I'm back from the hospital-equipment supplier. They lease machines to isolation wards and want a delivery robot: an upright figure on wheels, with a head, a face and two arms that hold out one tray. It brings meals and medicine to a room, so that staff go in less often. They would take 300 a year and service them on the ward with their own fitters. It is a middle-priced product.

What they need:
- 5 kg payload; tray and supports must bear 100 N. At least 220 x 310 mm of flat tray floor, 800 to 1,000 mm high, removable for washing. The robot must know when the tray has been emptied.
- At most 800 mm long, 600 wide, 1,650 high and 65 kg. It turns on the spot inside a 1 m circle.
- 0.7 m/s, 5 degree ramps, and 5 mm sills on the level, also from rest. Laden, it stops within 250 mm, even down the ramp with the power gone.
- It finds its own way without marks on the floor, and slows for people and furniture.
- It stays upright under a steady side push of 75 N at 1.1 m.
- 24 V, 48 W on average, 10 hours on a charge, full again within 8 hours. It backs onto their docks: two sprung shoes, 107 and 139 mm above the floor, 29 V and 3 A, with an infrared beacon.
- Emergency stop to ISO 13850. One nurse can push a dead robot out of a doorway.
- Indoors, on wet-mopped floors, wiped daily with disinfectant.

On our side: a general machine maker's shop for metal, plastics and assembly, with the usual outside suppliers of castings, forgings, mouldings, extrusions, rubber, springs, electronics and finishes.

The designer's answer:

### What the ward asks of the wheels

I plan for 56 kg empty and 61 kg laden, or 598 N. A 5 degree ramp pulls with 52 N. Rolling drag at 2% adds 12 N and a gentle 0.3 m/s2 adds 18 N. On 170 mm wheels that is 82 x 0.085 / 2 = 3.5 N m a wheel, at 79 rpm for 0.7 m/s.

For stopping I allow 60 ms of reaction and 1.5 m/s2: 42 + 163 = 205 mm on the level.

### Main choices

| Question | Taken | Set aside, and why |
|---|---|---|
| Driven axle | in the middle, casters at four corners | 200 mm further back: the tray's corner sweeps 1.23 m instead of 0.86 m |
| Wheel mounting | sprung | rigid: at the ramp's foot the casters' 456 mm base lifts the wheels 228 x 228 / 456 x tan 5° = 10 mm off the floor |
| Drive | motor inside the hub | geared motor on the axle line: only 75 mm lies between wheel and battery, and the wheel's carrier takes 30 of it |
| Arms | fixed | driven shoulders and elbows: four more drives with brakes, for motion that nobody asked for |
| Large shells | vacuum formed | injection moulded: large two-sided tools for 300 sets a year |

### Grip over ramps and sills

Each wheel's carrier slides on two 12 mm posts in long ball bushings, with 18 mm of travel down and 15 up. Two springs, compressed 45 mm at 1.16 N/mm, give 52 N each. With about 4 kg of wheel and carrier, each tyre presses with 145 N. At a grip of 0.5 the pair pulls 145 N.

The casters carry the other 308 N, about 159 N of it in front. A 50 mm wheel against a 5 mm sill needs 0.75 of its load, so 119 N. Stiffer springs would pull harder, but would take load off the rear casters, which must stay down under braking.

### Motor, brake and axle in one hub

The motor gives 4 N m rated and 10 peak. A 6 N m spring-applied brake fits inside its stator. The hub turns on two 6002 bearings either side of the tread's middle. The fixed axle is hollow for the leads and clamped by flats. At the clamp's edge, 145 N x 32 mm plus 72 N of tyre scrub x 85 mm makes 10.8 N m, about 44 MPa in C45 steel.

With the power gone, the brakes give 2 x 6 / 0.085 = 141 N. Laden down the ramp that is 141 / 61 - 0.86 = 1.46 m/s2. In the 60 ms before they bite the robot gains 0.05 m/s, so it stops in 44 + 193 = 237 mm, at a grip of 0.49. Parking there needs 2.2 N m a wheel.

Closed brakes would strand a dead robot. The main switch therefore has a third position, "push", in which a 24 V, 0.7 Ah reserve battery frees both brakes: 16.8 Wh at 16 W is an hour. The stop button cuts the drives and closes the brakes, but leaves the computer on. It sits on a yellow plate 700 mm up the robot's back, within a standing person's reach. On the tail, across from the main switch, it would be only 134 mm high, and people would have to stoop.

### Seeing first, touching last

A laser scanner looks out of a slot 212 to 244 mm high, and eight ultrasonic rangers look out at 375. Three sensors in the slot look for stairs more than 400 mm ahead of the casters. Two more watch the floor at the tail.

The rubber safety edge trips after 2 mm and yields 14. That covers a stop from 0.1 m/s (2 + 6 + 3.3 = 11.3 mm), but not from 0.7. So the robot creeps in reverse and close to things.

### Leaning on it

With the casters turned inward, the far ones lift at about 259 N x 0.16 m = 41 N m, and the push makes 82. Wider casters would not fit inside the bumper. Instead, the steel rails behind the bumper have lobes 237 mm from the middle, 8 mm off the floor. The robot leans onto them and then resists with roughly 549 N x 0.2 m, less what the near wheel's spring takes away: 90 to 100 N m by estimate.

### Holding out the tray

The tray stands on four load cells, which tell when it is emptied. Below them a carrier plate spans two bent steel tubes of 25 x 2 mm. These bolt to a shoulder beam on aluminium posts, and the covers carry nothing. With 100 N on the tray's front edge over one arm, the elbow takes 100 N x 0.509 m = 51 N m, or 66 MPa, and the tube at its 12 mm lead hole 76. S235 yields at 235. The tubes also hide the leads.

### Pieces

| Pieces | Material | Process, and what it asks |
|---|---|---|
| Base, skirt, torso and head shells, hatch, side covers | ABS | vacuum formed, trimmed, painted; skirt and torso lean in 3 degrees from their seams |
| Visor | polycarbonate | vacuum formed, routed |
| Arm covers, hands / elbow caps, neck collar | ABS / PETG | filament printed; an end or face to stand on |
| Ear rings and discs | ABS | injection moulded; small round tools, 600 of each a year |
| Plates under stop button and main switch | ABS | routed from sheet |
| Chassis, bumper rails, battery cradle | steel S235 | laser cut, bent, coated |
| Shoulder beam | steel S355 | laser cut, bent, zinc plated |
| Deck, tray carrier, head bracket | aluminium 5052 | laser cut; the last two bent |
| Frame and neck posts | aluminium 6063 | sawn from profile, tapped |
| Hubs / wheel carriers, clamps | aluminium 6061 | turned / milled |
| Axles, guide posts | C45, hardened shafting | turned, flats milled |
| Arm cores | steel S235 | tube, bent, flanges welded on |
| Tray | stainless 304 | drawn, rim turned down |
| Tyres | natural rubber | moulded, bonded on |
| Charging contacts | copper | laser cut, nickel plated |

Motors, brakes, bearings, casters, safety edges, batteries, sensors, screens and computer are bought.

Formed shells vary in size. The bosses of skirt, torso and head are therefore screwed to the frame first, and these shells are bonded to them where they stand.

### Leads, assembly and service

The power leads from the tail climb the left front post, the sensor leads from the floor climb the right one, and each wheel's leads stay on their own side. A free loop at each wheel takes up its travel.

Build order: chassis with casters and bumpers; drive modules lowered onto their posts; springs and deck; base cover and scanner; frame and electronics; arm cores; shells; arm covers and tray carrier; head; battery, hatch and tray. The battery comes out through the rear hatch. Its 48 cells of 3.8 Ah, eight in series and six in parallel, stand in two layers of 162 x 108 x 66 mm, in a case of 180 x 165 x 150. At 90 g each they take 4.3 of the pack's 5.5 kg. Power board, motor board, fuse and contactor face the same opening; the sensor board sits just above it. The scanner comes out from below.

### Check against the brief

| Target | Verdict |
|---|---|
| 5 kg, 100 N on the tray | met in the arm tubes, 76 of 235 MPa; whole path to be load tested |
| Tray | met: 249 x 349 mm flat, 916 high, lifts out |
| Emptied tray noticed | to be tested |
| Size | met: 701 x 510 x 1,501 mm |
| 65 kg | 56 kg estimated; to be weighed |
| 1 m turning circle | met: 0.86 m |
| 0.7 m/s, 5 degree ramp | torque met: 3.5 of 4 N m; the grip of 82 / 290 = 0.28 to be tested wet |
| 5 mm sills | 119 of 145 N; to be tested on wet floors |
| Stop in 250 mm | 237 mm, if the grip reaches 0.49 and each brake 6 N m in 60 ms; to be asked of its maker and tested wet |
| Finds its way, slows for people | missed for an arm on the floor and a table top at tray height, which scanner and rangers can't see; the rest to be tested |
| Side push, 82 N m | 90 to 100 estimated; to be tested |
| 10 hours at 48 W | to be tested: 24 V x 22.8 Ah = 547 Wh for the 480 needed. A pack of 20 Ah would leave nothing spare and fall short with age, so this one is replaced before it drops to 20 |
| 48 W average | to be measured |
| Recharge in 8 hours | 22.8 Ah / 3 A = 7.6 hours from empty, before the final taper, if the power board's load switch cuts the computer off meanwhile: its 10 W would take 0.4 A and make that 8.8 hours; to be tested |
| Dock | contacts at 107 and 139 mm; docking to be tested |
| ISO 13850 | red latching button on a yellow plate, 700 mm high; the stop circuit to be tested |
| Pushed away when dead | met on the level for an hour, if the reserve battery is charged: 12 N. Missed at a 5 mm sill: a push at 0.7 m adds 1.5 of itself to the leading casters' load, and they ask 0.75 of that; a way to lift them over must be worked out |
| Disinfectant, wet floors | paint, visor and seams to be tested |
| Middle price | not costed |
| Service on the ward | battery, boards and scanner within reach; a hub change to be tried with their fitters |

Weak spots: scanner and rangers miss things that lie wholly below about 220 mm. That could be a fallen patient's arm, so range sensors low in the nose must stop the robot in time, their number and height to be tested. They also miss an overbed table's top, and the tray stands 86 mm ahead of the bumper: a sensor at that height must stop the robot too. The small casters will not take a square 10 mm step; whether the wards have any above the 5 mm asked is an open question to the supplier.

The model that follows still lacks:

- the low sensors and one at tray height: hold up release
- a way to lift a dead robot's casters over a 5 mm sill: holds up release

design.py (build123d, millimetres) builds the pieces and their assembly, and ends with product, the parts list, where each made piece names the folder of its shop programs. Its other words: bodies: what moves as one, the first standing still; joins: how the copies of a body hold; joints: a tree, each at 0 in the pose drawn; stops: copies that meet at the end of a range; rolls: how it runs on the floor; springs: their two ends; cables: drawn only; order: each copy with the way it comes from, and how far; show: about six seconds of the product at work; along: threaded on before the wire is fixed; carries: the load of its use; yearly: how many are made in a year; spec: the ratings, loads, sizes and flows of such a product; drives: what moves each axis; tools: tool points with their payload. Part 1 of 4:

FILE: design.py
"""Hospital delivery robot: a laser-guided waiter with fixed arms, one tray and two sprung hub-motor wheels.

X points forward, Y to the left, Z up; the origin lies on the floor between the drive wheels.
The shells and covers of base, skirt, torso and upper arms share that origin, and all other pieces have one of their own.
"""

import math
from collections import namedtuple
from functools import cache

from build123d import *


SIDES = (1, -1)  # left, right
CORNERS = ((1, 1), (1, -1), (-1, 1), (-1, -1))
ON = (Align.CENTER, Align.CENTER, Align.MIN)
UNDER = (Align.CENTER, Align.CENTER, Align.MAX)
CLEAR = {3: 3.4, 4: 4.5, 5: 5.5, 6: 6.6}  # ISO 273 clearance holes
CLINCH = {4: 5.4, 6: 8.7}  # holes for self-clinching nuts
TAPPING_PILOT = 2.3  # for 2.9 screws in plastic
EDGE_BREAK, TRAY_EDGE_BREAK = 0.3, 0.2  # on the cut edges of sheet that a hand meets

# ---------------------------------------------------------------- sizes of the skin
WALL = 3  # vacuum-formed shells
COVER_WALL = 2.4  # printed and moulded covers
OVERLAY = 2  # visor and side covers
BOND = 0.15  # glue line
SEAM = 0.8
DRAFT = 3

BASE_L, BASE_W, BASE_Z = 580, 480, 58
TAIL_R, NOSE_R, BASE_EDGE, BASE_LEAN = 60, 95, 44, 6.5
TAIL_Z, NOSE_Z = 172, 212
BASE_RAMP = (-110, 130)  # the top rises from tail to nose between these
FACET_FOOT, FACET_LEAN, FACET_EDGE = (-288, 0, 90), 29, 11
SLOT_TOP, SLOT_X = 244, 62

# Rows: height, back, front, half width, fullness behind and in front (2 an ellipse, 5 nearly square)
SKIRT = [
    (120, -263, 247, 207, 5, 2.5),
    (230, -264, 253, 211, 5, 2.5),
    (320, -262, 254, 213, 5, 2.5),
    (410, -256, 246, 212, 5, 2.5),
    (490, -249, 231, 208, 5, 2.45),
    (565, -240, 211, 201, 4.8, 2.4),
    (640, -229, 183, 189, 4.6, 2.35),
    (715, -216, 146, 172, 4.4, 2.3),
    (770, -203, 107, 152, 4, 2.25),
    (815, -186, 62, 127, 3.6, 2.2),
]
SKIRT_SPLIT = 0  # the seam lies on the widest line
SKIRT_REAR_Z, SKIRT_FRONT_TOP = (134, 790), 810
SKIRT_NOTCH = (200, 770)  # width and foot of the notch that clears the screen's bracket
TORSO = [
    (742, -211, 44, 156, 3.1, 2.5),
    (764, -222, 60, 168, 3.4, 2.5),
    (792, -229, 74, 178, 3.8, 2.5),
    (830, -228, 80, 182, 4, 2.5),
    (885, -224, 69, 178, 4, 2.6),
    (935, -220, 54, 169, 4.2, 2.7),
    (1000, -214, 34, 152, 4.4, 2.8),
    (1060, -209, 15, 133, 4.5, 2.8),
    (1110, -203, -1, 113, 4.3, 2.8),
    (1140, -194, -11, 98, 3.8, 2.8),
    (1160, -176, -20, 83, 3.2, 2.7),
]
TORSO_SPLIT = -100
WAIST_Z, NECK_Z = 750, 1155
COLLAR = [(NECK_Z + 0.1, -181, -17, 87, 3.4, 2.7), (1158, -177, -19, 84, 3.3, 2.7), (1161, -166, -23, 75, 3, 2.6)]  # the blend from torso to neck
HEM_Z = 806
HEM = [(-102, WAIST_Z), (-50, 762), (-20, 776), (8, 791), (30, 801), (55, HEM_Z)]  # the torso's hem rises to the front (x, z)
WHEEL_ARCH = (100, SLOT_TOP)  # reach behind the axle and height
SIDE_ARCH = [(-222, 190), (-217, 290), (-203, 380), (-172, 450), (-118, 502), (-48, 522), (8, 502), (44, 440), (69, 355), (92, SLOT_TOP)]
SIDE_FOOT, SIDE_KNEE, SIDE_CREASE = (-224, 130), 130, 7
HATCH_W, HATCH_H, HATCH_R, HATCH_Z = 248, 308, 16, 414
HATCH_SCREWS = (210, 266)
SCREEN_W, SCREEN_H, SCREEN_Z, SCREEN_X, SCREEN_LEAN = 150, 238, 931, -218, 5  # 10.1 inch panel
RANGER_Z, RANGER_D, RANGER_PITCH = 375, 16, 26
WAKE_Z, WAKE_D = 640, 19
STOP_Z, STOP_PLATE_D = 700, 60  # on the back, within a standing person's reach
SWITCH_Y, SWITCH_RISE, PANEL_HOLE = 195, 50, 22.3  # IEC 60947-5-1 mounting hole
SPINDLE_D, SWITCH_STEP = 8, 60  # the main switch turns by steps from on to off, and on to push
SWITCH_PLATE = ((-26, 26), (-30, 18))  # under the main switch's knob: up the slope, and across
WELL_D = 10
SKIRT_WELLS, TORSO_WELL, NAPE_WELL = ((152, 422), (125, 716)), (140, 935), (0, 1132)
TAIL_WELL = (153, 123)
HEAD_WELL = (122, 1291)  # further out, its mouth would have a feather edge
# Holes that hold a shell while it is trimmed: (x, z) behind the arms, (y, z) under the charging surround
NEST_HOLES, TAIL_NEST_HOLE = {1: ((-89, 1010), (-89, 862), (-50, 886)), -1: ((-112, 900), (-112, 1010))}, (48, 102)
CHARGE_W, CHARGE_H, CHARGE_Z, CHARGE_X = 78, 52, 123, -297
SPEAKER_Z, SPEAKER_D, SPEAKER_SEAT, MICROPHONE_Z = 670, 66, 11, 1060
LAP_HALF, LAP_T, LAP_TIP, LAP_BOND = 16, 4, 1.5, 0.1  # strips behind the seams, with blunted tips
SKIRT_LAP, TORSO_LAP, HEAD_LAP = (480, 730), (836, 1046), (14, 50)  # from, to; on the head, start and span in degrees from the ear
LAP_SCREW_X, LAP_SCREW_Z = -91, (853, 1030)  # under the upper arms

HEAD_R, HEAD_X, HEAD_Z = 174, -90, 1325
HEAD_CUT = 162  # from the centre to the neck opening
EAR_HOLE, EAR_SEAT = 50, 172.6
EAR_R, EAR_DISC_R, EAR_Y = 65, 38, 198
VISOR_TILT, VISOR_HALF = 9, 154
CHIN = [(0, -152), (80, -138), (123, -111), (146, -79), (VISOR_HALF + 1, -52)]  # the visor's lower edge, out round the cheek to the ear (y, z)
FACE_W, FACE_H, FACE_Z = 165, 104, 1335  # 7 inch panel

ARM_X, SHOULDER_Z, ELBOW_Z, FOREARM_Y = -118, 1076, 886, 200
ARM_W, ELBOW_R, ELBOW_Y, CAP_H = 76, 50, 218, 14
ARM_TIP_Y = 115  # the cover ends blunt over the shoulder
ARM_LINE = [(168, 1125), (198, 1040), (214, ELBOW_Z)]  # the upper arm's outer face (y, z)
# Rows: x, below and above the core's axis, half width, fullness below and above
FOREARM = [(-44, -30, 28, 21, 3.5, 3.5), (-34, -36, 33, 25, 3.5, 3.5), (0, -37, 34, 27, 4, 4), (55, -38, 32, 28, 4.5, 4), (95, -38, 21, 28, 5, 4.5),
           (135, -38, 20, 26, 4.5, 4.5), (150, -36, 20, 24, 4, 4)]
HAND = [(151, -25, 19, 19, 3, 3.5), (175, -27, 20, 22, 3, 3.5), (212, -31, 20, 31, 3, 4), (255, -24, 20, 33, 3.5, 4), (295, -16, 20, 31, 3.5, 4),
        (320, -7, 18, 28, 3, 3.5), (331, -1, 13, 21, 2.5, 3)]
WRIST_END, WRIST_DROP = 192, 19
TRAY_LEAD, PLUG_HOLE = (2, 24, 136), 10  # where the tray sensors' lead and its plug leave the forearm
LEAD_CHANNEL = (13, 23.5)  # width and depth below the core's axis
HOME_X, HOME_DROP, HOME_D = 93, 12, 22
THUMB_X, THUMB_L, THUMB_H, THUMB_SEAT = 252, 80, 24, 25
TRAY_X, TRAY_Z, TRAY_L, TRAY_W, TRAY_DEPTH, TRAY_T = 226, 915, 330, 430, 50, 0.8
TRAY_FLOOR, TRAY_FLARE = (262, 362), 25
TRAY_LIP = 6
TRAY_GAP, TRAY_PAD = 3, 1.5  # the tray stands this far clear of its carrier, on the rubber pads of four load cells
LOAD_CELL, LOAD_CELL_PITCH = (106, 147), 30
BUMPER_H, BUMPER_SEAM, BUMPER_LIP = 42, 160, 7  # the front strip starts at the seam, and its lip rises to the cover
BUMPER_PROUD, TAIL_PROUD = 15, 20  # outside the base cover: 13 outside the side covers, and 12 outside the charging contacts
BUMPER_WALL, CORNER_SPIGOT, RAIL_T, RAIL_H = 2, 10, 3, 34
BUMPER_Z = BASE_Z - 0.5 - BUMPER_H / 2
CORE_D, CORE_WALL, CORE_BEND, CORE_LEAN, CORE_END = 25, 2, 50, 10, 250
TRAY_SCREWS, SPACER_D, HAND_SCREW_X = (125, 235), 12, 200
SCANNER_X, SCANNER_D, SCANNER_PLATE, SCANNER_PLATE_SCREW = 170, 70, (70, 104), (25, 44)
NOSE_SCREW = (175, 70)

# ---------------------------------------------------------------- sizes of the running gear
# It runs at 0.7 m/s where scanner and rangers see a clear way, and at 0.1 m/s close to things and in reverse.
# A protective stop takes 60 ms and then 1.5 m/s2: 205 mm from full speed, and 11.3 mm from the creep with the 2 that trip a bumper.
# It is rated for 5 degree ramps, and for 5 mm sills on the level.
SHEET, PLATE, DECK_T = 2, 4, 5
CHASSIS_Z, CHASSIS_DROP, DECK_Z = 70, 56, 185
CHASSIS_TOP, DECK_TOP = CHASSIS_Z + PLATE, DECK_Z + DECK_T
DECK_L, DECK_W = 440, 304
CHASSIS_X, CHASSIS_Y = (size / 2 - WALL - RAIL_T for size in (BASE_L, BASE_W))  # outer faces of the flanges
SIDE_FLANGE, END_FLANGE = (-205, 188), {1: 135, -1: 155}  # from, to; half width at the nose (1) and the tail (-1)
RAIL_SCREW_X, RAIL_SCREW_Y, RAIL_HOLE = {1: (173,), -1: (-190, 130)}, 90, 3.6  # along the sides, and across each end; ISO 273 coarse for M3
BUMPER_LEAD_Y, BUMPER_LEAD_D = -50, 10
# Beside each caster a lobe of the rail stands clear of the floor, and meets it before a push from the side can overturn the robot.
LOBE_X, LOBE_R, LOBE_CLEAR = {1: 178, -1: -212}, 15, 8
WHEEL_D, WHEEL_W, TYRE_EDGE, TRACK = 170, 45, 4, 364
WHEEL_RELIEF = (80, 10)  # in the base cover's opening: reach behind the axle, and room outside the tyre
HUB_D, HUB_FLANGE_D, MAGNET_D, STATOR_D, HUB_PCD = 154, 158, 138, 124, 146
HUB_IN, HUB_MOUTH, MAGNET_STEP, HUB_FLOOR, HUB_OUT, SPIGOT = -25, -20, 11, 16, 23, 2  # along the axle, from the middle of the tread
SPIDER = (-7, -3)  # faces of the stator's web
BRAKE_D, BRAKE_BORE, BRAKE_DISC, BRAKE_SCREW_R, BRAKE_PIN_R, BRAKE_PIN_D, BRAKE_LEAD = 88, 26, (10.5, 13), 36, 26, 4, (32, 5)
ENCODER_D, ENCODER_BORE, ENCODER_T, ENCODER_PIN, ENCODER_SCREW = 60, 48, 2, (26, -6), (25, -16)
AXLE_D, BEARING_D, BEARING_W = 15, 32, 9  # ball bearing 6002-2RS
AXLE_END, AXLE_FLATS, STATOR_SEAT, STATOR_FLAT, AXLE_BORE, LEAD_OUT = -66, 12, 20, 9, 8, -12
GUIDE_X, GUIDE_Y, GUIDE_D = 48, 135, 12
BUSH_D, BUSH_L, BUSH_SEAT, POST_WAY = 21, 57, 35, 16  # linear ball bushing LM12LUU; depth of its seat, and the hole through the seat's floor
DROOP, BUMP = 18, 15  # the foot and the crest of the ramp each ask 10, and 13 with a sill there
PILOT_D, PILOT_L, GUIDE_FLATS, GUIDE_FLATS_L = 8, 3, 11, 8  # the posts' ends stand in reamed holes of chassis and deck
GUIDE_SCREW_L, GUIDE_WASHER = 20, (17, 3)  # DIN 7349 washer: at 7 kN, 40 MPa under it and 130 under the post's shoulder
CARRIER_L, CARRIER_W, CARRIER_H, SADDLE_L, SADDLE_H = 126, 30, 44, 48, 6
CARRIER_Z = (WHEEL_D + AXLE_FLATS) / 2
CARRIER_TOP = CARRIER_Z + CARRIER_H
FLATS_END = GUIDE_Y + CARRIER_W / 2 - TRACK / 2
FLATS_START = FLATS_END - CARRIER_W - 0.3
CLAMP_L, CLAMP_H, CLAMP_GAP, CLAMP_R, CLAMP_SCREW = 44, 28, 0.5, 2, (14, 8)  # 98 MPa in its web at 7 kN a screw
# 1.16 N/mm and 52 N each: 145 N on each tyre. At a grip of 0.5 they pull with 145 N, and the laden front casters need 119 to climb a sill from rest.
# That leaves the rear casters enough weight to stay down under the brakes.
SPRING_D, SPRING_WIRE, SPRING_COILS, SPRING_FREE = 27, 2, 9, 95
SPRING_FITTED = DECK_Z - CARRIER_TOP
BUFFER_T = CARRIER_Z + SADDLE_H - DROOP - CHASSIS_TOP
CASTER_ROWS = ((223, 174), (-233, 185))  # as far out as they can swivel inside the rails' corners
CASTER_D, CASTER_TRAIL, CASTER_HOLE = 50, 20, 23
PILLAR, PILLAR_D = (195, 115), 16
THREAD_DEPTH, LEG_THREAD = 16, 18
BATTERY, BATTERY_X = (180, 165, 150), -95
RESERVE, RESERVE_X, RESERVE_PITCH = (110, 24, 48), -205, 124  # the pack that frees the brakes lies on the deck, inside the hatch
CRADLE_SCREW, STRAP_SCREW_Z, STRAP_FOOT = (65, 98), 312, (50, 140)
DROP_SENSOR, DROP_PITCH = (-268, 130), 37  # just outside the rear casters' swing, and 55 ahead of them in reverse
# Three edge sensors look down from the scanner slot (x, y, heading), with their whole fields clear of the base cover.
# They meet the floor 460 or more ahead of the casters, the outer ones 120 outside the tyres.
EDGE_SENSORS, EDGE_DIP, EDGE_DROP = ((228, 70, 30), (240, 0, 0), (228, -70, -30)), 25, 7
EDGE_SENSOR, EDGE_HOLDER, EDGE_PILOT, EDGE_PILOT_D, EDGE_SCREW = (7, 13, 5), (34, 18, 12), -16, 11, -29
FLOOR_WAYS, DECK_WAY, WAIST_WAY = {1: (150, -90), -1: (-226, -105)}, (-10, 110), (-60, 55)  # cable holes
WAY_D, ARM_WAY_D, CLIPS = 30, 18, (236, 466, 636)
TAIL_X, TAIL_SCREW, BLOCK_SCREW = -240, (-220, 65), (-2, 28)
CONTACT_L, CONTACT_W, CONTACT_T, CONTACT_PITCH, CONTACT_SCREW, CONTACT_SINK = 72, 14, 3, 32, 30, 2
SUNK_HEAD, COUNTERSINK = 5.5, 5.9  # ISO 7050 screws 2.9, which lie under the contacts' faces

# ---------------------------------------------------------------- sizes of the frame and its fittings
PROFILE, PROFILE_CORE = 20, 4.2  # 20 x 40 profile, slot 6
POST_X, POST_Y, UPPER_POST_Y, NECK_X = (30, -140), 100, 44, -86
POST_FRONT, POST_BACK, UPPER_BACK = POST_X[0] + PROFILE, POST_X[1] - PROFILE, ARM_X - PROFILE
WAIST_PLATE_Z, WAIST_T, BEAM_Z, BEAM_Y, NECK_TOP = 727, 8, 1117, 70, 1345
FLANGE, FLANGE_SCREW, STRAP_W = 70, 25, 26
STRAP_KNEE, STRAP_PAD = 14, 45  # from the elbow up to the cover strap's bend, and from the shoulder down to the cover's pad
NECK_SCREWS, EAR_FOOT, FACE_X, FACE_SCREW = (1295, 1325), 160, 30, (25, 1372)
BRACKET_SCREWS, PANEL_SCREWS, HOOD_SCREW = (450, 680), (330, 670), 229
FRONT_BOSSES, BOSS_D, WELL_FLOOR = ((145, 300), (145, 640)), 16, 5
BOSS_ROOT, BOSS_FOOT, BOSS_PEG, BOSS_PEG_D = (-17, 8), (-24, 16), -12, 4.5  # across a front boss, from its screw
INSERT_D, INSERT_HOLE = 5, 14
SCREEN_BACK, VESA, HAT_HALF, HAT_SCREW = 20, 100, 110, 26
CARRIER_T = 3
BOARD_T, STANDOFF, BOARD_EDGE = 1.6, 8, 5
BOARDS = {"Power board": (130, 80, 392), "Motor board": (160, 120, 497), "Sensor board": (130, 80, 604)}  # width, height, level
PANEL_UNITS = {"Fuse holder": (-44, 278, 60), "Contactor": (44, 278, 62), "Converter 12 V": (-44, 326, 74),
               "Converter 5 V": (44, 326, 74)}  # across, level, screw pitch; all face the hatch
PANEL_WAYS = ((62, 672), (-62, 672))
SOCKETS = {  # middles on each board, X to the right and Y up as seen from behind
    "Power board": {"battery": (-30, -30), "drive": (-10, -30), "charger": (10, -30), "wake": (58, 6), "stop": (44, -32), "coil": (28, -32),
                    "left brake": (44, -19), "right brake": (56, -19), "converter 12 V": (-36, 29), "computer": (-14, 29), "converter 5 V": (8, 29),
                    "motor link": (40, 29), "sensor link": (40, 16), "release": (28, 5), "reserve": (44, 5)},
    "Motor board": {"left motor": (-38, -52), "right motor": (38, -52), "left encoder": (-72, 28), "right encoder": (72, 28), "supply": (0, -52),
                    "link": (54, 50)},
    "Sensor board": {**{f"ranger {n + 1}": (-49 + 14 * n, 28) for n in range(8)}, **{f"edge {n + 1}": (-58, 14 - 12 * n) for n in range(3)},
                     "drop 1": (-48, -29), "drop 2": (-37, -29), "bumper 1": (-26, -29), "bumper 2": (-17, -29), "home 1": (-8, -29), "home 2": (1, -29),
                     "tray": (31, -31), "dock": (45, -29), "link": (58, -8), "computer": (58, 12)},
}


# ---------------------------------------------------------------- modelling helpers
def blend(rows, count):
    """Rows at even steps on smooth curves through the given ones."""
    steps = [math.dist(a[:4], b[:4]) for a, b in zip(rows, rows[1:])]
    rates = [[(v - u) / h for u, v in zip(a, b)] for a, b, h in zip(rows, rows[1:], steps)]
    between = [[(p * k + q * h) / (h + k) for p, q in zip(a, b)] for a, b, h, k in zip(rates, rates[1:], steps, steps[1:])]
    slopes, out = [rates[0], *between, rates[-1]], []
    for i in range(count):
        s, k = i * sum(steps) / (count - 1), 0
        while k < len(steps) - 1 and s > steps[k]:
            s, k = s - steps[k], k + 1
        t, h = s / steps[k], steps[k]
        weights = ((1 + 2 * t) * (1 - t) ** 2, t * t * (3 - 2 * t), t * (1 - t) ** 2 * h, t * t * (t - 1) * h)
        out.append([sum(w * v for w, v in zip(weights, four)) for four in zip(rows[k], rows[k + 1], slopes[k], slopes[k + 1])])
    return out


def outline(row, split, count=48):
    """Points round one row. With a split, both halves lean in from that parting plane by the draft."""
    z, back, front, half, full_back, full_front = row
    middle, lean = ((back + front) / 2, 0) if split is None else (split, math.tan(math.radians(DRAFT)))
    points = []
    for k in range(count):
        c, s = math.cos(k * math.tau / count), math.sin(k * math.tau / count)
        depth, n = (front - middle, full_front) if c > 0 else (middle - back, full_back)
        r = (abs(c) ** n + abs(s) ** n) ** (-1 / n)
        points.append(Vector(middle + depth * r * c, (half - lean * abs(depth * r * c)) * r * s, z))
    return points


def lofted(rows, inset=0, split=None, count=22):
    """A smooth solid along Z through the rows, with its surface moved in by the inset."""
    rings, sections = [outline(row, split) for row in blend(rows, count)], []
    for i, ring in enumerate(rings):
        below, above, points = rings[max(i - 1, 0)], rings[min(i + 1, count - 1)], []
        for j, point in enumerate(ring):
            normal = (ring[(j + 1) % len(ring)] - ring[j - 1]).cross(above[j] - below[j]).normalized()
            if i in (0, count - 1):
                normal = Vector(normal.X, normal.Y, 0) / (1 - normal.Z**2)
            points.append(point - normal * inset)
        sections.append(Wire([Edge.make_spline(points, periodic=True, parameters=list(range(len(points) + 1)))]))
    return Solid.make_loft(sections)


def block(x, y, z, mode=Mode.ADD):
    """A box between two values on each axis."""
    with Locations((sum(x) / 2, sum(y) / 2, sum(z) / 2)):
        Box(abs(x[1] - x[0]), abs(y[1] - y[0]), abs(z[1] - z[0]), mode=mode)


def both(size):
    return (-size, size)


def holes(points, d):
    """Round holes in the open sketch."""
    with Locations(*points):
        Circle(d / 2, mode=Mode.SUBTRACT)


def pierce(places, d, length=16):
    """Holes through a wall, each along the Z of its place."""
    with Locations(*places):
        Cylinder(d / 2, length, mode=Mode.SUBTRACT)


def turned(profile, mode=Mode.ADD):
    """Revolves (radius, z) points about Z."""
    with BuildSketch(Plane.XZ) as section:
        Polygon(*profile, align=None)
    revolve(section.sketch, Axis.Z, mode=mode)


def facing(point, z_dir, x_dir=None):
    return Plane(origin=point, x_dir=x_dir, z_dir=z_dir).location


def pair(y, z):
    return [(side * y, z) for side in SIDES]


def four(x, y, about=(0, 0)):
    return [(about[0] + a * x, about[1] + b * y) for a, b in CORNERS]


def round_about(radius, count, start=0):
    return [(place.position.X, place.position.Y) for place in PolarLocations(radius, count, start).local_locations]


def spot(body, start, way):
    """Where a line from inside leaves a body: Z along the outward normal, X level."""
    point, normal = max(body.find_intersection_points(Axis(start, way)), key=lambda hit: hit[0].dot(Vector(way)))
    return facing(point, normal, Vector(0, 0, 1).cross(normal))


# ---------------------------------------------------------------- bodies of the skin
@cache
def skirt_body(inset=0):
    return lofted(SKIRT, inset, SKIRT_SPLIT)


@cache
def torso_body(inset=0):
    return lofted(TORSO, inset, TORSO_SPLIT, 28)


FACET = Location(FACET_FOOT) * Rot(0, FACET_LEAN - 90, 0)  # the tail's sloping face: X up the slope, Z outward
SWITCH_SEAT = FACET * Pos(SWITCH_RISE, SWITCH_Y)
SWITCH_AXIS = list(Plane(FACET).z_dir)
SCREEN = Location((SCREEN_X, 0, SCREEN_Z)) * Rot(0, SCREEN_LEAN - 90, 0)
HEAD = Location((HEAD_X, 0, HEAD_Z))
EAR_HOLES = [facing((0, side * HEAD_R, 0), (0, side, 0)) for side in SIDES]


@cache
def base_body(inset=0):
    slope = math.atan2(NOSE_Z - TAIL_Z, BASE_RAMP[1] - BASE_RAMP[0])
    shift, run_on = inset * math.tan(slope / 2), 20
    flank = inset - run_on * math.tan(math.radians(BASE_LEAN))
    with BuildPart() as body:
        with BuildSketch(Plane.XY.offset(BASE_Z - run_on)) as plan:
            Rectangle(BASE_L - 2 * flank, BASE_W - 2 * flank)
            fillet(plan.vertices().group_by(Axis.X)[0], TAIL_R - flank)
            fillet(plan.vertices().group_by(Axis.X)[-1], NOSE_R - flank)
        extrude(amount=NOSE_Z, taper=BASE_LEAN)
        with BuildSketch(Plane.XZ) as top:
            low, high = (BASE_RAMP[0] + shift, TAIL_Z - inset), (BASE_RAMP[1] + shift, NOSE_Z - inset)
            Polygon((-BASE_L, low[1]), low, high, (BASE_L, high[1]), (BASE_L, 400), (-BASE_L, 400), align=None)
            fillet(top.vertices().sort_by_distance(low)[0], 400 + inset)
            fillet(top.vertices().sort_by_distance(high)[0], 400 - inset)
        extrude(amount=BASE_W, both=True, mode=Mode.SUBTRACT)
        rim = [e for e in body.edges() if e.bounding_box().min.Z > TAIL_Z - 10 and (abs(e.center().Y) > 1 or abs(e.center().X) > 250)]
        fillet(rim, BASE_EDGE - inset)
        split(bisect_by=Plane(FACET).offset(-inset), keep=Keep.BOTTOM)
        fillet(body.faces().filter_by(Plane(FACET))[0].edges(), FACET_EDGE - inset)
    return body.part


@cache
def ranger_seats():
    """Hatch, rear flanks, front flanks, front corners and front."""
    lines = [(0, 0, (-1, 0, 0)), *((x, 0, (0, side, 0)) for x in (-175, 28) for side in SIDES), *((0, y, (1, 0, 0)) for y in (150, -150, 0))]
    return [spot(skirt_body(), (x, y, RANGER_Z), way) for x, y, way in lines]


def cans(*numbers):
    return [ranger_seats()[k] * Pos(side * RANGER_PITCH / 2, 0) for k in numbers for side in SIDES]


@cache
def hatch_seats():
    return [spot(skirt_body(), (0, b * HATCH_SCREWS[0] / 2, HATCH_Z + a * HATCH_SCREWS[1] / 2), (-1, 0, 0)) for a, b in CORNERS]


def wake_seat():
    return spot(skirt_body(), (0, 0, WAKE_Z), (-1, 0, 0))


def stop_seat():
    return spot(skirt_body(), (0, 0, STOP_Z), (-1, 0, 0))


@cache
def lap_screw_seats():
    return [spot(torso_body(), (LAP_SCREW_X, 0, z), (0, side, 0)) for side in SIDES for z in LAP_SCREW_Z]


def microphone_seat():
    return spot(torso_body(), (TORSO_SPLIT, 0, MICROPHONE_Z), (1, 0, 0))


@cache
def speaker_seat():
    return spot(skirt_body(), (0, 0, SPEAKER_Z), (1, 0, 0))


def grille():
    """The speaker's holes"""
    return [speaker_seat() * Rot(0, 0, 360 * (k + 0.5) / count) * Pos(radius, 0) for radius, count in ((7, 4), (16, 8), (25, 12)) for k in range(count)]


# ---------------------------------------------------------------- trim lines of the shells
def window(width, height, radius, z):
    with BuildSketch(Plane.YZ) as line:
        with Locations((0, z)):
            RectangleRounded(width, height, radius)
    return line.sketch


def hatch_line(more=0):
    return window(HATCH_W + 2 * more, HATCH_H + 2 * more, HATCH_R + more, HATCH_Z)


def screen_line():
    return window(SCREEN_W + 2, SCREEN_H + 2, 7, SCREEN_Z)


def charger_line():
    return window(CHARGE_W + 4, CHARGE_H + 6, 6, CHARGE_Z)


def face_line():
    return window(FACE_W + 35, FACE_H + 26, 30, FACE_Z - HEAD_Z)


def notch_line():
    width, foot = SKIRT_NOTCH
    return window(width, 60, 8, foot + 30)


def arch_line():
    reach, top = WHEEL_ARCH
    with BuildSketch(Plane.XZ) as line:
        RectangleRounded(2 * reach, 2 * top, 30)
    return line.sketch


def shoulder_line():
    with BuildSketch(Plane.XZ) as line:
        with Locations((ARM_X + 20, SHOULDER_Z)):
            RectangleRounded(80, 50, 12)
    return line.sketch


def hem_line(front=120):
    with BuildSketch(Plane.XZ) as line:
        with BuildLine():
            Spline(*HEM, tangents=((1, 0.2), (1, 0)))
            Polyline(HEM[-1], (front, HEM_Z), (front, WAIST_Z - 30), (HEM[0][0] - 30, WAIST_Z - 30), (HEM[0][0] - 30, HEM[0][1] - 6), HEM[0])
        make_face()
    return line.sketch


def chin_line():
    edge = CHIN[:0:-1] + [(-y, z) for y, z in CHIN]
    with BuildSketch(Plane.YZ) as line:
        with BuildLine():
            Spline(*edge)
            Polyline(edge[-1], (-200, edge[-1][1]), (-200, -200), (200, -200), (200, edge[0][1]), edge[0])
        make_face()
    return line.sketch


def temple_line():
    """Rounds the visor's corners above the ears."""
    with BuildSketch(Plane.XZ) as line:
        with BuildLine():
            RadiusArc((0, 116), (32, 74), -46)
            Polyline((32, 74), (32, 55), (-20, 55), (-20, 116), (0, 116))
        make_face()
    return line.sketch


def side_line():
    back, front = SIDE_FOOT
    sill = NOSE_Z - 12
    with BuildSketch(Plane.XZ) as line:
        with BuildLine():
            Spline(*SIDE_ARCH)
            FilletPolyline(SIDE_ARCH[-1], (SLOT_X, SLOT_TOP), (SLOT_X, sill), (front - 6, sill), (front, SIDE_KNEE), radius=8)
            Polyline((front, SIDE_KNEE), (front, BASE_Z + 2), (back, BASE_Z + 2), (back, SIDE_KNEE), SIDE_ARCH[0])
        make_face()
    return line.sketch


def base_opening():
    """The skirt stands in this opening, which is relieved under the side covers for the wheels to rise."""
    ring = outline(SKIRT[0], SKIRT_SPLIT)
    rear = [(p.X * 1.007, p.Y * 1.018) for p in ring[12:37]]
    with BuildSketch() as line:
        with BuildLine():
            Spline(*rear, tangents=((-1, 0), (1, 0)))
            FilletPolyline(rear[-1], (SLOT_X - 6, rear[-1][1]), (SLOT_X - 6, rear[0][1]), rear[0], radius=6)
        make_face()
        patch((-WHEEL_RELIEF[0], SLOT_X - 6), both((TRACK + WHEEL_W) / 2 + WHEEL_RELIEF[1]), 6)
    return line.sketch


def scanner_line():
    with BuildSketch() as line:
        with Locations((SCANNER_X, 0)):
            Circle(SCANNER_D / 2 + 3)
    return line.sketch


def trim(line, mode=Mode.SUBTRACT):
    extrude(line, amount=400, both=True, mode=mode)


def wells(points, d=WELL_D):
    """Mouths of the sunk screws, along X."""
    pierce([facing((-200, y, z), (1, 0, 0)) for y, z in points], d, 400)


# ---------------------------------------------------------------- shells as they leave the former
def half_shell(body, x, z):
    with BuildPart() as shell:
        add(body())
        block(x, both(300), z, Mode.INTERSECT)
        add(body(WALL), mode=Mode.SUBTRACT)
    return shell.part


def base_blank():
    with BuildPart() as shell:
        add(base_body())
        split(bisect_by=Plane.XY.offset(BASE_Z))
        add(base_body(WALL), mode=Mode.SUBTRACT)
    return shell.part


def flank_body(inset):
    """Skirt and base together, on the left."""
    with BuildPart() as body:
        add(skirt_body(inset))
        add(base_body(inset))
        block((SIDE_FOOT[0] - 10, SIDE_FOOT[1] + 10), (140, 300), (BASE_Z - 10, 540), Mode.INTERSECT)
        near = body.edges().filter_by_position(Axis.Z, TAIL_Z - 10, NOSE_Z + 5).filter_by_position(Axis.Y, 150, 220)
        fillet([edge for edge in near if edge.bounding_box().size.X > 1], SIDE_CREASE + inset)
    return body.part


def flank_blank():
    with BuildPart() as shell:
        add(flank_body(-BOND - OVERLAY))
        add(flank_body(-BOND), mode=Mode.SUBTRACT)
    return shell.part


def ball(radius):
    with BuildPart() as body:
        Sphere(radius, rotation=(0, 0, 90))
    return body.part


def head_blank(way):
    with BuildPart() as shell:
        add(ball(HEAD_R))
        add(ball(HEAD_R - WALL), mode=Mode.SUBTRACT)
        block((way * BOND, way * 200), both(200), (-HEAD_CUT, 200), Mode.INTERSECT)
    return shell.part


def visor_blank():
    with BuildPart() as shell:
        add(ball(HEAD_R + BOND + OVERLAY))
        add(ball(HEAD_R + BOND), mode=Mode.SUBTRACT)
        block((1, 200), both(VISOR_HALF), both(200), Mode.INTERSECT)
    return shell.part


# ---------------------------------------------------------------- shells and covers
def make_base_cover():
    with BuildPart() as cover:
        add(base_blank())
        trim(base_opening())
        trim(scanner_line())
        extrude(charger_line(), amount=-BASE_L, mode=Mode.SUBTRACT)
        wells(pair(*TAIL_WELL))
        wells(pair(*TAIL_NEST_HOLE), CLEAR[4])
        pierce([SWITCH_SEAT], PANEL_HOLE + 0.2)
        pierce([(NOSE_SCREW[0], side * NOSE_SCREW[1], NOSE_Z) for side in SIDES], CLEAR[4] + 0.5)
    return cover.part


def make_skirt_front():
    with BuildPart() as shell:
        add(half_shell(skirt_body, (SKIRT_SPLIT + BOND, 300), (SLOT_TOP, SKIRT_FRONT_TOP)))
        pierce(cans(3, 4, 5, 6, 7), RANGER_D)
        pierce(grille(), 4)
    return shell.part


def make_skirt_rear():
    with BuildPart() as shell:
        add(half_shell(skirt_body, (-300, SKIRT_SPLIT - BOND), SKIRT_REAR_Z))
        trim(hatch_line(SEAM))
        trim(notch_line())
        trim(arch_line())
        wells([point for well in SKIRT_WELLS for point in pair(*well)])
        pierce(cans(1, 2), RANGER_D)
        pierce([wake_seat()], WAKE_D)
        pierce([stop_seat()], PANEL_HOLE + 0.2)
    return shell.part


def make_hatch():
    with BuildPart() as hatch:
        add(half_shell(skirt_body, (-300, -200), SKIRT_REAR_Z))
        trim(hatch_line(), Mode.INTERSECT)
        pierce(cans(0), RANGER_D)
        pierce(hatch_seats(), CLEAR[4])
    return hatch.part


@cache
def make_side_cover_left():
    """Closes the wheel arch and the end of the scanner slot."""
    with BuildPart() as cover:
        add(flank_blank())
        trim(side_line(), Mode.INTERSECT)
        pierce(cans(1, 3), RANGER_D + 1)
    return cover.part


def mirrored(piece):
    with BuildPart() as other:
        add(piece.mirror(Plane.XZ))
    return other.part


def make_side_cover_right():
    return mirrored(make_side_cover_left())


def nest_holes(way):
    pierce([facing((x, 0, z), (0, 1, 0)) for x, z in NEST_HOLES[way]], CLEAR[4], 400)


def make_torso_front():
    with BuildPart() as shell:
        add(half_shell(torso_body, (TORSO_SPLIT + BOND, 300), (WAIST_Z, NECK_Z)))
        trim(hem_line())
        nest_holes(1)
        pierce([microphone_seat()], 10)
        pierce(lap_screw_seats(), CLEAR[3])
    return shell.part


def make_torso_rear():
    with BuildPart() as shell:
        add(half_shell(torso_body, (-300, TORSO_SPLIT - BOND), (WAIST_Z, NECK_Z)))
        trim(screen_line())
        trim(shoulder_line())
        nest_holes(-1)
        wells([*pair(*TORSO_WELL), NAPE_WELL])
    return shell.part


def make_head_front():
    with BuildPart() as shell:
        add(head_blank(1))
        trim(face_line())
        pierce(EAR_HOLES, EAR_HOLE)
    return shell.part


def make_head_rear():
    with BuildPart() as shell:
        add(head_blank(-1))
        wells(pair(HEAD_WELL[0], HEAD_WELL[1] - HEAD_Z))
        pierce(EAR_HOLES, EAR_HOLE)
    return shell.part


def make_visor():
    with BuildPart() as visor:
        add(visor_blank())
        trim(chin_line())
        trim(temple_line())
    return visor.part


def upper_arm_body(inset):
    with BuildPart() as body:
        with BuildSketch(Plane.XZ):
            with Locations((ARM_X, (SHOULDER_Z + ELBOW_Z) / 2)):
                SlotCenterToCenter(SHOULDER_Z - ELBOW_Z, ARM_W - 2 * inset, rotation=90)
        extrude(amount=-ELBOW_Y)
        with BuildSketch(Plane.YZ):
            face = [(y - inset * stretch, z) for (y, z), stretch in zip(ARM_LINE, (1.1, 1.03, 1))]
            with BuildLine():
                Spline(*face, (face[-1][0], ELBOW_Z - ELBOW_R))
                Polyline((face[-1][0], ELBOW_Z - ELBOW_R), (90, ELBOW_Z - ELBOW_R), (90, face[0][1]), face[0])
            make_face()
        extrude(amount=300, both=True, mode=Mode.INTERSECT)
        fillet(body.faces().sort_by(Axis.Y)[-1].edges(), 12 - inset)
        with Locations(facing((ARM_X, ELBOW_Y - inset, ELBOW_Z), (0, 1, 0))):
            Cylinder(ELBOW_R - 1 - inset, 80, align=UNDER)
    return body.part


def tray_body(inset):
    """The tray's lower face (inset 0) or upper face, filled up to a slab above the rim and round it."""
    corner = inset * math.tan(math.radians(90 - TRAY_FLARE) / 2)
    rim, wall = TRAY_DEPTH + inset, TRAY_T - inset
    with BuildPart() as body:
        with BuildSketch(Plane.XY.offset(inset)):
            RectangleRounded(TRAY_FLOOR[0] - 2 * corner, TRAY_FLOOR[1] - 2 * corner, 20 - corner)
        extrude(amount=TRAY_DEPTH, taper=-TRAY_FLARE)
        block(both(TRAY_L), both(TRAY_W), (rim, rim + 20))
        fillet(body.edges().group_by(Axis.Z)[0], 10 - inset)
        fillet([e for e in body.edges().filter_by_position(Axis.Z, rim - 0.1, rim + 0.1) if e.center().length < TRAY_L], 4 + inset)
        with BuildSketch(Plane.XY.offset(rim)):
            Rectangle(2 * TRAY_L, 2 * TRAY_W)
            RectangleRounded(TRAY_L - 2 * wall, TRAY_W - 2 * wall, 52 - wall, mode=Mode.SUBTRACT)
        extrude(amount=-TRAY_LIP - TRAY_T)
        crest = body.faces().filter_by(Plane.XY).filter_by_position(Axis.Z, rim - 0.1, rim + 0.1)[0]
        fillet(crest.outer_wire().edges(), 3 + inset)
    return body.part


def make_tray():
    with BuildPart() as tray:
        with BuildSketch():
            RectangleRounded(TRAY_L, TRAY_W, 52)
        extrude(amount=TRAY_DEPTH + 5)
        add(tray_body(0), mode=Mode.INTERSECT)
        add(tray_body(TRAY_T), mode=Mode.SUBTRACT)
        lip = tray.faces().filter_by(Plane.XY).sort_by(SortBy.AREA)[0]
        chamfer(lip.edges(), TRAY_EDGE_BREAK)
    return tray.part


LEAN = math.radians(CORE_LEAN)
STRAP_Y = FOREARM_Y + CORE_D / 2 / math.cos(LEAN) - STRAP_KNEE * math.tan(LEAN)
STRAP_REACH = (SHOULDER_Z - ELBOW_Z - STRAP_KNEE) / math.cos(LEAN) - 1


def strap_seat(side):
    """On the outside of an arm core, at the strap's bend: X up the arm, Z outward."""
    up, out = (0, -side * math.sin(LEAN), math.cos(LEAN)), (0, side * math.cos(LEAN), math.sin(LEAN))
    return facing((ARM_X, side * STRAP_Y, ELBOW_Z + STRAP_KNEE), out, up)


def elbow_seat(side, y=ELBOW_Y):
    return facing((ARM_X, side * y, ELBOW_Z), (0, side, 0), (1, 0, 0))


def forearm_seat(side):
    """On the core's axis: Z forward, X up."""
    return facing((0, side * FOREARM_Y, ELBOW_Z), (1, 0, 0), (0, 0, 1))


@cache
def forearm_body(inset=0):
    return lofted(FOREARM, inset, count=26)


def home_seat(side):
    return spot(forearm_body(), (-HOME_DROP, 0, HOME_X), (0, -side, 0))


def thumb_seat(side):
    return facing((0, -side * THUMB_SEAT, THUMB_X), (0, -side, 0), (0, 0, 1))


@cache
def make_upper_arm_left():
    """Open toward the torso; screwed to the core's strap at shoulder and elbow, with a pad between that bears over the tube."""
    shoulder, elbow = strap_seat(1) * Pos(STRAP_REACH, 0, SHEET + 0.1), elbow_seat(1, STRAP_Y + SHEET)
    with BuildPart() as cover:
        add(upper_arm_body(0))
        add(upper_arm_body(COVER_WALL), mode=Mode.SUBTRACT)
        add(torso_body(-1.5), mode=Mode.SUBTRACT)
        split(bisect_by=Plane.XZ.offset(-ARM_TIP_Y), keep=Keep.BOTTOM)
        with Locations(shoulder, elbow):
            Cylinder(7, 4.5, align=ON)
        with Locations(shoulder * Pos(-STRAP_PAD, 0)):
            Cylinder(7, 8.6, align=ON)
        pierce([shoulder, elbow], CLEAR[4])
        with Locations(shoulder * Pos(0, 0, 3)):
            Cylinder(4.75, 10, align=ON, mode=Mode.SUBTRACT)
        block((ARM_X + 25, 0), (100, FOREARM_Y + 14.5), (ELBOW_Z - 15, ELBOW_Z + 17), Mode.SUBTRACT)
    return cover.part


def make_upper_arm_right():
    return mirrored(make_upper_arm_left())


def make_elbow_cap():
    with BuildPart() as cap:
        Cylinder(ELBOW_R, CAP_H, align=ON)
        fillet(cap.edges().group_by(Axis.Z)[-1], 8)
        turned([(0, 10), (20, 10), (25, 7), (29, 7), (35, CAP_H), (0, CAP_H)], Mode.SUBTRACT)
        with BuildSketch():
            with Locations((FOREARM[0][0] - ARM_X - 0.5 - 18, 0)):
                RectangleRounded(36, 54, 3)
        extrude(amount=7)
        with Locations((0, 0, 10)):
            CounterBoreHole(CLEAR[4] / 2, 5.5, 4)
    return cap.part


@cache
def make_forearm_left():
    """A sleeve that slides onto the core, with a channel that passes over the leads, and is pinned by a tray spacer."""
    start, end, bore = FOREARM[0][0], FOREARM[-1][0], CORE_D / 2 + 0.3
    with BuildPart() as room:
        turned([(0, start + 2), (bore - 1, start + 2), (60, start + 60), (60, end - COVER_WALL), (0, end - COVER_WALL)])
        add(forearm_body(COVER_WALL), mode=Mode.INTERSECT)
    with BuildPart() as cover:
        add(forearm_body())
        with BuildSketch(Plane.XY.offset(start)):
            RectangleRounded(52, 35, 12)
        extrude(amount=ARM_X + ELBOW_R - start)
        add(room.part, mode=Mode.SUBTRACT)
        Cylinder(bore, 400, mode=Mode.SUBTRACT)
        block((-LEAD_CHANNEL[1], 0), both(LEAD_CHANNEL[0] / 2), (ARM_X, 0), Mode.SUBTRACT)
        pierce([home_seat(1)], HOME_D)
        pierce([facing((18, 0, TRAY_SCREWS[0]), (1, 0, 0))], SPACER_D + 0.4)
        pierce([facing(TRAY_LEAD, (0, 1, 0))], PLUG_HOLE)
    return cover.part


def make_forearm_right():
    return mirrored(make_forearm_left())


HAND_SCREW = facing((-17.5, 0, HAND_SCREW_X), (-1, 0, 0))


def make_hand():
    """One shape for both sides: the thumb goes into the outer seat."""
    bore = CORE_D / 2 + 0.3
    with BuildPart() as hand:
        add(lofted(HAND))
        with BuildSketch(Plane.XZ):
            Polygon((-WRIST_DROP, 100), (-WRIST_DROP, WRIST_END - 8), (-WRIST_DROP - 16, WRIST_END + 8), (-WRIST_DROP - 16, 100), align=None)
        extrude(amount=50, both=True, mode=Mode.SUBTRACT)
        turned([(0, 100), (bore, 100), (bore, CORE_END + 2), (0, CORE_END + 16)], Mode.SUBTRACT)
        pierce([facing((18, 0, TRAY_SCREWS[1]), (1, 0, 0))], SPACER_D + 0.2)
        pierce([HAND_SCREW], CLEAR[4])
        with Locations(HAND_SCREW):
            Cylinder(4.25, 20, align=ON, mode=Mode.SUBTRACT)
        with BuildSketch(*[Plane(thumb_seat(side)) for side in SIDES]):
            SlotOverall(THUMB_L + 0.5, THUMB_H + 0.5)
        extrude(amount=15, mode=Mode.SUBTRACT)
        for y in (-15, 0, 15):  # gaps between the fingers
            block(both(40), (y - 0.8, y + 0.8), (CORE_END + 25, 340), Mode.SUBTRACT)
    return hand.part


def make_thumb():
    with BuildPart() as thumb:
        with BuildSketch():
            SlotOverall(THUMB_L, THUMB_H)
        extrude(amount=11)
        fillet(thumb.edges().group_by(Axis.Z)[-1], 9)
    return thumb.part


EAR_RIM, EAR_TOP = 162.6, 190  # from the head's centre
EAR_SKIRT = (33, 181)  # middle of the foot of the disc's snap skirt
EAR_HOOK_W, EAR_HOOK_ROOT = 8, EAR_TOP - 0.2  # the hooks that are left of that skirt
EAR_FILLET, EAR_ROUND = COVER_WALL / 2, 1.5 * COVER_WALL  # inside and outside of the ring's hidden corners


def ear_ring_faces():
    """Outer and inner face of the ear ring from the axis to the rim; the groove takes the disc's bead, and its 45 degree ramp lets go when prised."""
    hole, floor = CLEAR[4] / 2, EAR_SEAT
    with BuildLine() as outer:
        cup = [(hole + 0.1, EAR_FOOT + COVER_WALL), (21, EAR_FOOT + COVER_WALL), (22, floor + COVER_WALL), (33, floor + COVER_WALL), (34.6, 181)]
        Line((hole, EAR_FOOT), cup[0])
        FilletPolyline(*cup, radius=(EAR_FILLET, EAR_ROUND, EAR_FILLET))
        mouth = [(34.1, 183.65), (34.6, EAR_TOP - 0.3), (EAR_DISC_R, EAR_TOP)]
        Polyline(cup[-1], (34.65, 183.1), mouth[0])
        FilletPolyline(*mouth, radius=EAR_ROUND)
        Line(mouth[-1], (EAR_DISC_R + 1, EAR_TOP))
        ThreePointArc((EAR_DISC_R + 1, EAR_TOP), (57, 181), (EAR_R, EAR_RIM))
    with BuildLine() as inner:
        back = [(hole, EAR_FOOT), (23.2, EAR_FOOT), (24.2, floor), (35.2, floor), (37, 181)]
        FilletPolyline(*back, radius=(EAR_ROUND, EAR_FILLET, EAR_ROUND))
        FilletPolyline(back[-1], (37.3, EAR_TOP - COVER_WALL), (EAR_DISC_R + 1, EAR_TOP - COVER_WALL), radius=EAR_FILLET)
        ThreePointArc((EAR_DISC_R + 1, EAR_TOP - COVER_WALL), (55.3, 179.3), (EAR_R - COVER_WALL, EAR_RIM))
        Line((EAR_R - COVER_WALL, EAR_RIM), (EAR_R, EAR_RIM))
    return outer.line, inner.line


def ear_disc_faces():
    with BuildLine() as outer:
        Line((0, EAR_Y - COVER_WALL), (0, EAR_Y))
        RadiusArc((0, EAR_Y), (EAR_DISC_R - 0.2, EAR_TOP + 1.5), 113)
        Line((EAR_DISC_R - 0.2, EAR_TOP + 1.5), (EAR_DISC_R, EAR_TOP))
    with BuildLine() as inner:
        RadiusArc((0, EAR_Y - COVER_WALL), (32.3, EAR_TOP + 0.8), 111)
        Polyline((32.3, EAR_TOP + 0.8), (EAR_SKIRT[0] - 0.4, EAR_SKIRT[1]), (EAR_SKIRT[0] + 0.7, EAR_SKIRT[1]), (34.5, 182.7), (34.5, 183.2),
                 (33.95, 183.75), (34.1, EAR_HOOK_ROOT), (EAR_DISC_R, EAR_TOP))
    return outer.line, inner.line


def revolved(faces):
    with BuildPart() as piece:
        with BuildSketch(Plane.XZ):
            make_face([edge for line in faces for edge in line.edges()])
        revolve(axis=Axis.Z)
    return piece.part


def make_ear_ring():
    return revolved(ear_ring_faces())


def make_ear_disc():
    """Hides the ear's screw. Four hooks spring into the ring's groove under a thumb."""
    pitch = EAR_DISC_R + EAR_HOOK_W
    with BuildPart() as disc:
        add(revolved(ear_disc_faces()))
        with BuildSketch(Plane.XY.offset(EAR_HOOK_ROOT)):
            with GridLocations(pitch, pitch, 2, 2):
                Rectangle(EAR_DISC_R, EAR_DISC_R)
        extrude(amount=EAR_SKIRT[1] - EAR_TOP, taper=-DRAFT, mode=Mode.SUBTRACT)
    return disc.part


def make_neck_collar():
    """Rounds the torso off to the neck, is keyed on the neck post and reaches into the head."""
    top, crown = HEAD_Z - HEAD_CUT - NECK_Z, COLLAR[-1][0] - NECK_Z
    with BuildPart() as collar:
        for row in COLLAR:
            with BuildSketch(Plane.XY.offset(row[0] - NECK_Z)):
                with BuildLine():
                    Spline(*[(p.X - HEAD_X, p.Y) for p in outline(row, TORSO_SPLIT, 24)], periodic=True)
                make_face()
        loft()
        turned([(50, crown - 1), (65, crown - 1), (63, top - 0.3), (53.5, top - 0.3), (53.5, top + 8), (52.5, top + 9), (50, top + 9)])
        with Locations((NECK_X - HEAD_X, 0)):
            Box(2 * PROFILE + 0.5, PROFILE + 0.5, 2 * top, mode=Mode.SUBTRACT)
        pierce([(10, -30, 0)], 18)
    return collar.part


CHARGE = facing((CHARGE_X, 0, CHARGE_Z), (-1, 0, 0), (0, 0, 1))
BLOCK_L, RECEIVER = TAIL_X - CHARGE_X, (8, 16, 10)
BLOCK_WAYS = [((x, y, 0), (-11, y, -BLOCK_L)) for x, y in ((CONTACT_PITCH / 2, 12), (-CONTACT_PITCH / 2, -12), (0, 0))]  # plus, minus, receiver

def make_charging_block():
    with BuildPart() as piece:
        block(both(CHARGE_H / 2), both(CHARGE_W / 2), (-BLOCK_L, 0))
        chamfer(piece.edges().filter_by(Axis.Z), 1.5)
        block((7, 40), both(50), (-BLOCK_L, 30 - BLOCK_L), Mode.SUBTRACT)
        with GridLocations(CONTACT_PITCH, 0, 2, 1):
            Box(CONTACT_W + 0.6, CONTACT_L + 0.6, 2 * CONTACT_SINK, mode=Mode.SUBTRACT)
        pierce(four(CONTACT_PITCH / 2, CONTACT_SCREW), TAPPING_PILOT, 28)
        with Locations(*[(BLOCK_SCREW[0], side * BLOCK_SCREW[1]) for side in SIDES]):
            CounterBoreHole(CLEAR[4] / 2, 4, BLOCK_L - WELL_FLOOR)
        Box(RECEIVER[0] + 0.3, RECEIVER[1] + 0.3, 2 * RECEIVER[2], mode=Mode.SUBTRACT)
        for start, end in BLOCK_WAYS:
            pierce([facing(start, Vector(end) - Vector(start))], 5, 3 * BLOCK_L)
    return piece.part


def make_charging_surround():
    with BuildPart() as piece:
        for depth, height, width in ((2, 82, 92), (46, 92, 122)):
            with BuildSketch(Plane(CHARGE * Pos(-4, 0, -depth))):
                RectangleRounded(height, width, 10)
        loft()
        add(base_body(-BOND), mode=Mode.SUBTRACT)
        block((SKIRT[0][1] - 1.5, 0), both(100), (0, 200), Mode.SUBTRACT)
        block((FACET_FOOT[0] + 2, 0), both(CHARGE_W / 2 + 0.4), (0, CHARGE_Z), Mode.SUBTRACT)  # blunts the sill under the block
        with Locations(CHARGE):
            Box(CHARGE_H + 0.8, CHARGE_W + 0.8, 200, mode=Mode.SUBTRACT)
    return piece.part


def make_speaker_ring():
    """Fills the gap between the speaker's flat rim and the curved skirt"""
    with BuildPart() as ring:
        add(sleeve(SPEAKER_D, SPEAKER_D - 10, SPEAKER_SEAT, -SPEAKER_SEAT))
        add(Plane(speaker_seat()).to_local_coords(skirt_body(WALL + BOND)), mode=Mode.INTERSECT)
    return ring.part


def hatch_ledge(way):
    """Bonded behind the edge of the opening; takes two hatch screws"""
    screws, edge = HATCH_Z + way * HATCH_SCREWS[1] / 2, HATCH_Z + way * HATCH_H / 2
    with BuildPart() as ledge:
        block((-300, -200), both(HATCH_W / 2 + 10), (screws - way * 10, edge + way * 14))
        block((-300, -200), both(HATCH_SCREWS[0] / 2 - 12), (HATCH_Z, edge - way * 6), Mode.SUBTRACT)
        add(skirt_body(WALL + BOND), mode=Mode.INTERSECT)
        add(skirt_body(WALL + 9), mode=Mode.SUBTRACT)
        pierce([seat for seat in hatch_seats() if (seat.position.Z - HATCH_Z) * way > 0], INSERT_D, 40)
    return ledge.part


def make_hatch_ledge_upper():
    return hatch_ledge(1)


def make_hatch_ledge_lower():
    return hatch_ledge(-1)


def lap(body, seam, levels, thickness):
    """Bonded behind the left edge of one shell; the other shell slides over it"""
    with BuildPart() as strip:
        block((seam - LAP_HALF, seam + LAP_HALF), (0, 300), levels)
        add(body(WALL + LAP_BOND), mode=Mode.INTERSECT)
        add(body(WALL + thickness), mode=Mode.SUBTRACT)
        split(bisect_by=Plane.ZX.offset(round(strip.part.bounding_box().min.Y + LAP_TIP, 1)))
    return strip.part


@cache
def make_skirt_lap_left():
    return lap(skirt_body, SKIRT_SPLIT, SKIRT_LAP, LAP_T)


def make_skirt_lap_right():
    return mirrored(make_skirt_lap_left())


@cache
def make_torso_lap_left():
    """Thick enough for the two screws that hold the chest to it."""
    with BuildPart() as strip:
        add(lap(torso_body, TORSO_SPLIT, TORSO_LAP, LAP_T + 2))
        pierce(lap_screw_seats()[:2], TAPPING_PILOT, 30)
    return strip.part


def make_torso_lap_right():
    return mirrored(make_torso_lap_left())


def make_head_lap():
    """An arc about Z, which lies across the seam."""
    with BuildPart() as strip:
        with BuildSketch(Plane.XZ):
            Circle(HEAD_R - WALL - LAP_BOND)
            Circle(HEAD_R - WALL - LAP_T, mode=Mode.SUBTRACT)
            patch((0, HEAD_R), both(LAP_HALF), mode=Mode.INTERSECT)
        revolve(axis=Axis.Z, revolution_arc=HEAD_LAP[1])
        box = strip.part.bounding_box()
        block((round(box.min.X + LAP_TIP, 1), HEAD_R), (0, round(box.max.Y - LAP_TIP, 1)), both(LAP_HALF), Mode.INTERSECT)
    return strip.part


EDGE_FACE = Pos(-EDGE_DROP * math.tan(math.radians(EDGE_DIP)), 0, -EDGE_DROP) * Rot(0, 90 + EDGE_DIP, 0)


def make_edge_sensor_holder():
    """Hangs under the hood, above the scanner's plane; its hollow pilot takes the lead through the sheet"""
    length, width, height = EDGE_HOLDER
    with BuildPart() as holder:
        block((-length, -0.5), both(width / 2), (-height, 0))
        split(bisect_by=Plane(EDGE_FACE), keep=Keep.BOTTOM)
        with Locations((EDGE_PILOT, 0)):
            Cylinder(EDGE_PILOT_D / 2 - 0.15, 2 * SHEET, align=ON)
        chamfer(holder.edges().group_by(Axis.Z)[-1], 0.5)
        with Locations(EDGE_FACE):
            Box(EDGE_SENSOR[0] + 0.3, EDGE_SENSOR[1] + 0.3, 2 * EDGE_SENSOR[2], mode=Mode.SUBTRACT)
        pierce([(EDGE_PILOT, 0)], 7, 12)
        block((EDGE_PILOT, -5), both(2), (-6, 2 * SHEET), Mode.SUBTRACT)
        pierce([(EDGE_SCREW, 0)], TAPPING_PILOT, 2 * height)
    return holder.part


# ---------------------------------------------------------------- bosses
# They are screwed to the frame first, and each shell is bonded to them where it stands: the adhesive takes up the scatter of the formed shells.
@cache
def head_body(inset):
    return HEAD * ball(HEAD_R - inset)


Boss = namedtuple("Boss", "shell body at seat way")  # at: (y, z); seat: x of the face that bears on the frame; way: toward the shell
BOSSES = {
    "Tail boss": Boss("Base cover", base_body, TAIL_WELL, TAIL_X, -1),
    "Skirt boss low": Boss("Skirt rear", skirt_body, SKIRT_WELLS[0], POST_BACK - PLATE, -1),
    "Skirt boss high": Boss("Skirt rear", skirt_body, SKIRT_WELLS[1], POST_BACK - PLATE, -1),
    "Apron boss low": Boss("Skirt front", skirt_body, FRONT_BOSSES[0], POST_FRONT + SHEET, 1),
    "Apron boss high": Boss("Skirt front", skirt_body, FRONT_BOSSES[1], POST_FRONT + SHEET, 1),
    "Back boss": Boss("Torso rear", torso_body, TORSO_WELL, UPPER_BACK - SHEET, -1),
    "Chest boss": Boss("Torso front", torso_body, TORSO_WELL, UPPER_BACK, 1),
    "Nape boss": Boss("Torso rear", torso_body, NAPE_WELL, NECK_X - PROFILE, -1),
    "Skull boss": Boss("Head rear", head_body, HEAD_WELL, NECK_X - PROFILE - PLATE, -1),
    "Cheek boss": Boss("Head front", head_body, HEAD_WELL, NECK_X - PROFILE, 1),
}


@cache
def boss_seats(name):
    """Z toward the shell, X toward the short side of the end."""
    _, body, (y, z), seat, way = BOSSES[name]
    normal = Plane(spot(body(WALL), (seat, y, z), (way, 0, 0))).z_dir
    return [facing((seat, side * y, z), (way, 0, 0), (0, side * normal.Y, normal.Z)) for side in (SIDES if y else (1,))]


def boss(name):
    """Its end is curved to lie on the shell. Rear bosses are wells for the screw's head; front bosses are gussets with a brass insert and a clocking peg."""
    room, seat, r = BOSSES[name].body(WALL), Plane(boss_seats(name)[0]), BOSS_D / 2 + 0.5
    is_well = BOSSES[name].way < 0
    root, foot = (both(r), both(r)) if is_well else (BOSS_ROOT, BOSS_FOOT)

    def reach(x):
        hits = [spot(room, seat.from_local_coords((x, y, 0)), seat.z_dir).position for y in both(r / 2 if is_well else r)]
        return x, min(seat.to_local_coords(hit).Z for hit in hits) - 0.1

    with BuildPart() as piece:
        with BuildSketch(Plane.XZ):
            with BuildLine():
                end = Spline(*[reach(foot[0] + (foot[1] - foot[0]) * k / 4) for k in range(5)])
                Polyline(end @ 1, (root[1], 0), (root[0], 0), end @ 0)
            make_face()
        extrude(amount=r if is_well else BOSS_D / 2, both=True)
        if is_well:
            Cylinder(BOSS_D / 2, round(reach(2 - r)[1], 1), align=ON, mode=Mode.INTERSECT)
            pierce([(0, 0, 0)], CLEAR[4])
            with Locations((0, 0, WELL_FLOOR)):
                Cylinder(WELL_D / 2, 200, align=ON, mode=Mode.SUBTRACT)
            block((WELL_D / 2 - 1.8, r), both(r), (round(reach(WELL_D / 2 + 0.8)[1], 1), 300), Mode.SUBTRACT)
        else:
            block(both(40), both(r), (round(reach(foot[0] + 2)[1], 1), 300), Mode.SUBTRACT)
            Cylinder(INSERT_D / 2, INSERT_HOLE, align=ON, mode=Mode.SUBTRACT)
            with Locations((BOSS_PEG, 0)):
                Cone(0.8, BOSS_PEG_D / 2 - 0.15, 1.5, align=UNDER)
    return piece.part


def peg_holes(name, level=0):
    """In a plate that is laid out as seen from behind."""
    pegs = [(seat * Pos(BOSS_PEG, 0)).position for seat in boss_seats(name)]
    holes([(-peg.Y, peg.Z - level) for peg in pegs], BOSS_PEG_D)


def make_tail_boss():
    return boss("Tail boss")


def make_skirt_boss_low():
    return boss("Skirt boss low")


def make_skirt_boss_high():
    return boss("Skirt boss high")


def make_apron_boss_low():
    return boss("Apron boss low")


def make_apron_boss_high():
    return boss("Apron boss high")


def make_back_boss():
    return boss("Back boss")


def make_chest_boss():
    return boss("Chest boss")


def make_nape_boss():
    return boss("Nape boss")


def make_skull_boss():
    return boss("Skull boss")


def make_cheek_boss():
    return boss("Cheek boss")


def sleeve(outer, bore, length, start=0, edge=0):
    with BuildPart() as piece:
        with Locations((0, 0, start)):
            Cylinder(outer / 2, length, align=ON)
        if edge:
            chamfer(piece.edges().filter_by(GeomType.CIRCLE), edge)
        Hole(bore / 2, abs(start) + length)
    return piece.part


NOSE_BOSS_L = NOSE_Z - WALL - DECK_TOP
TRAY_CARRIER_Z = TRAY_Z - TRAY_GAP - CARRIER_T
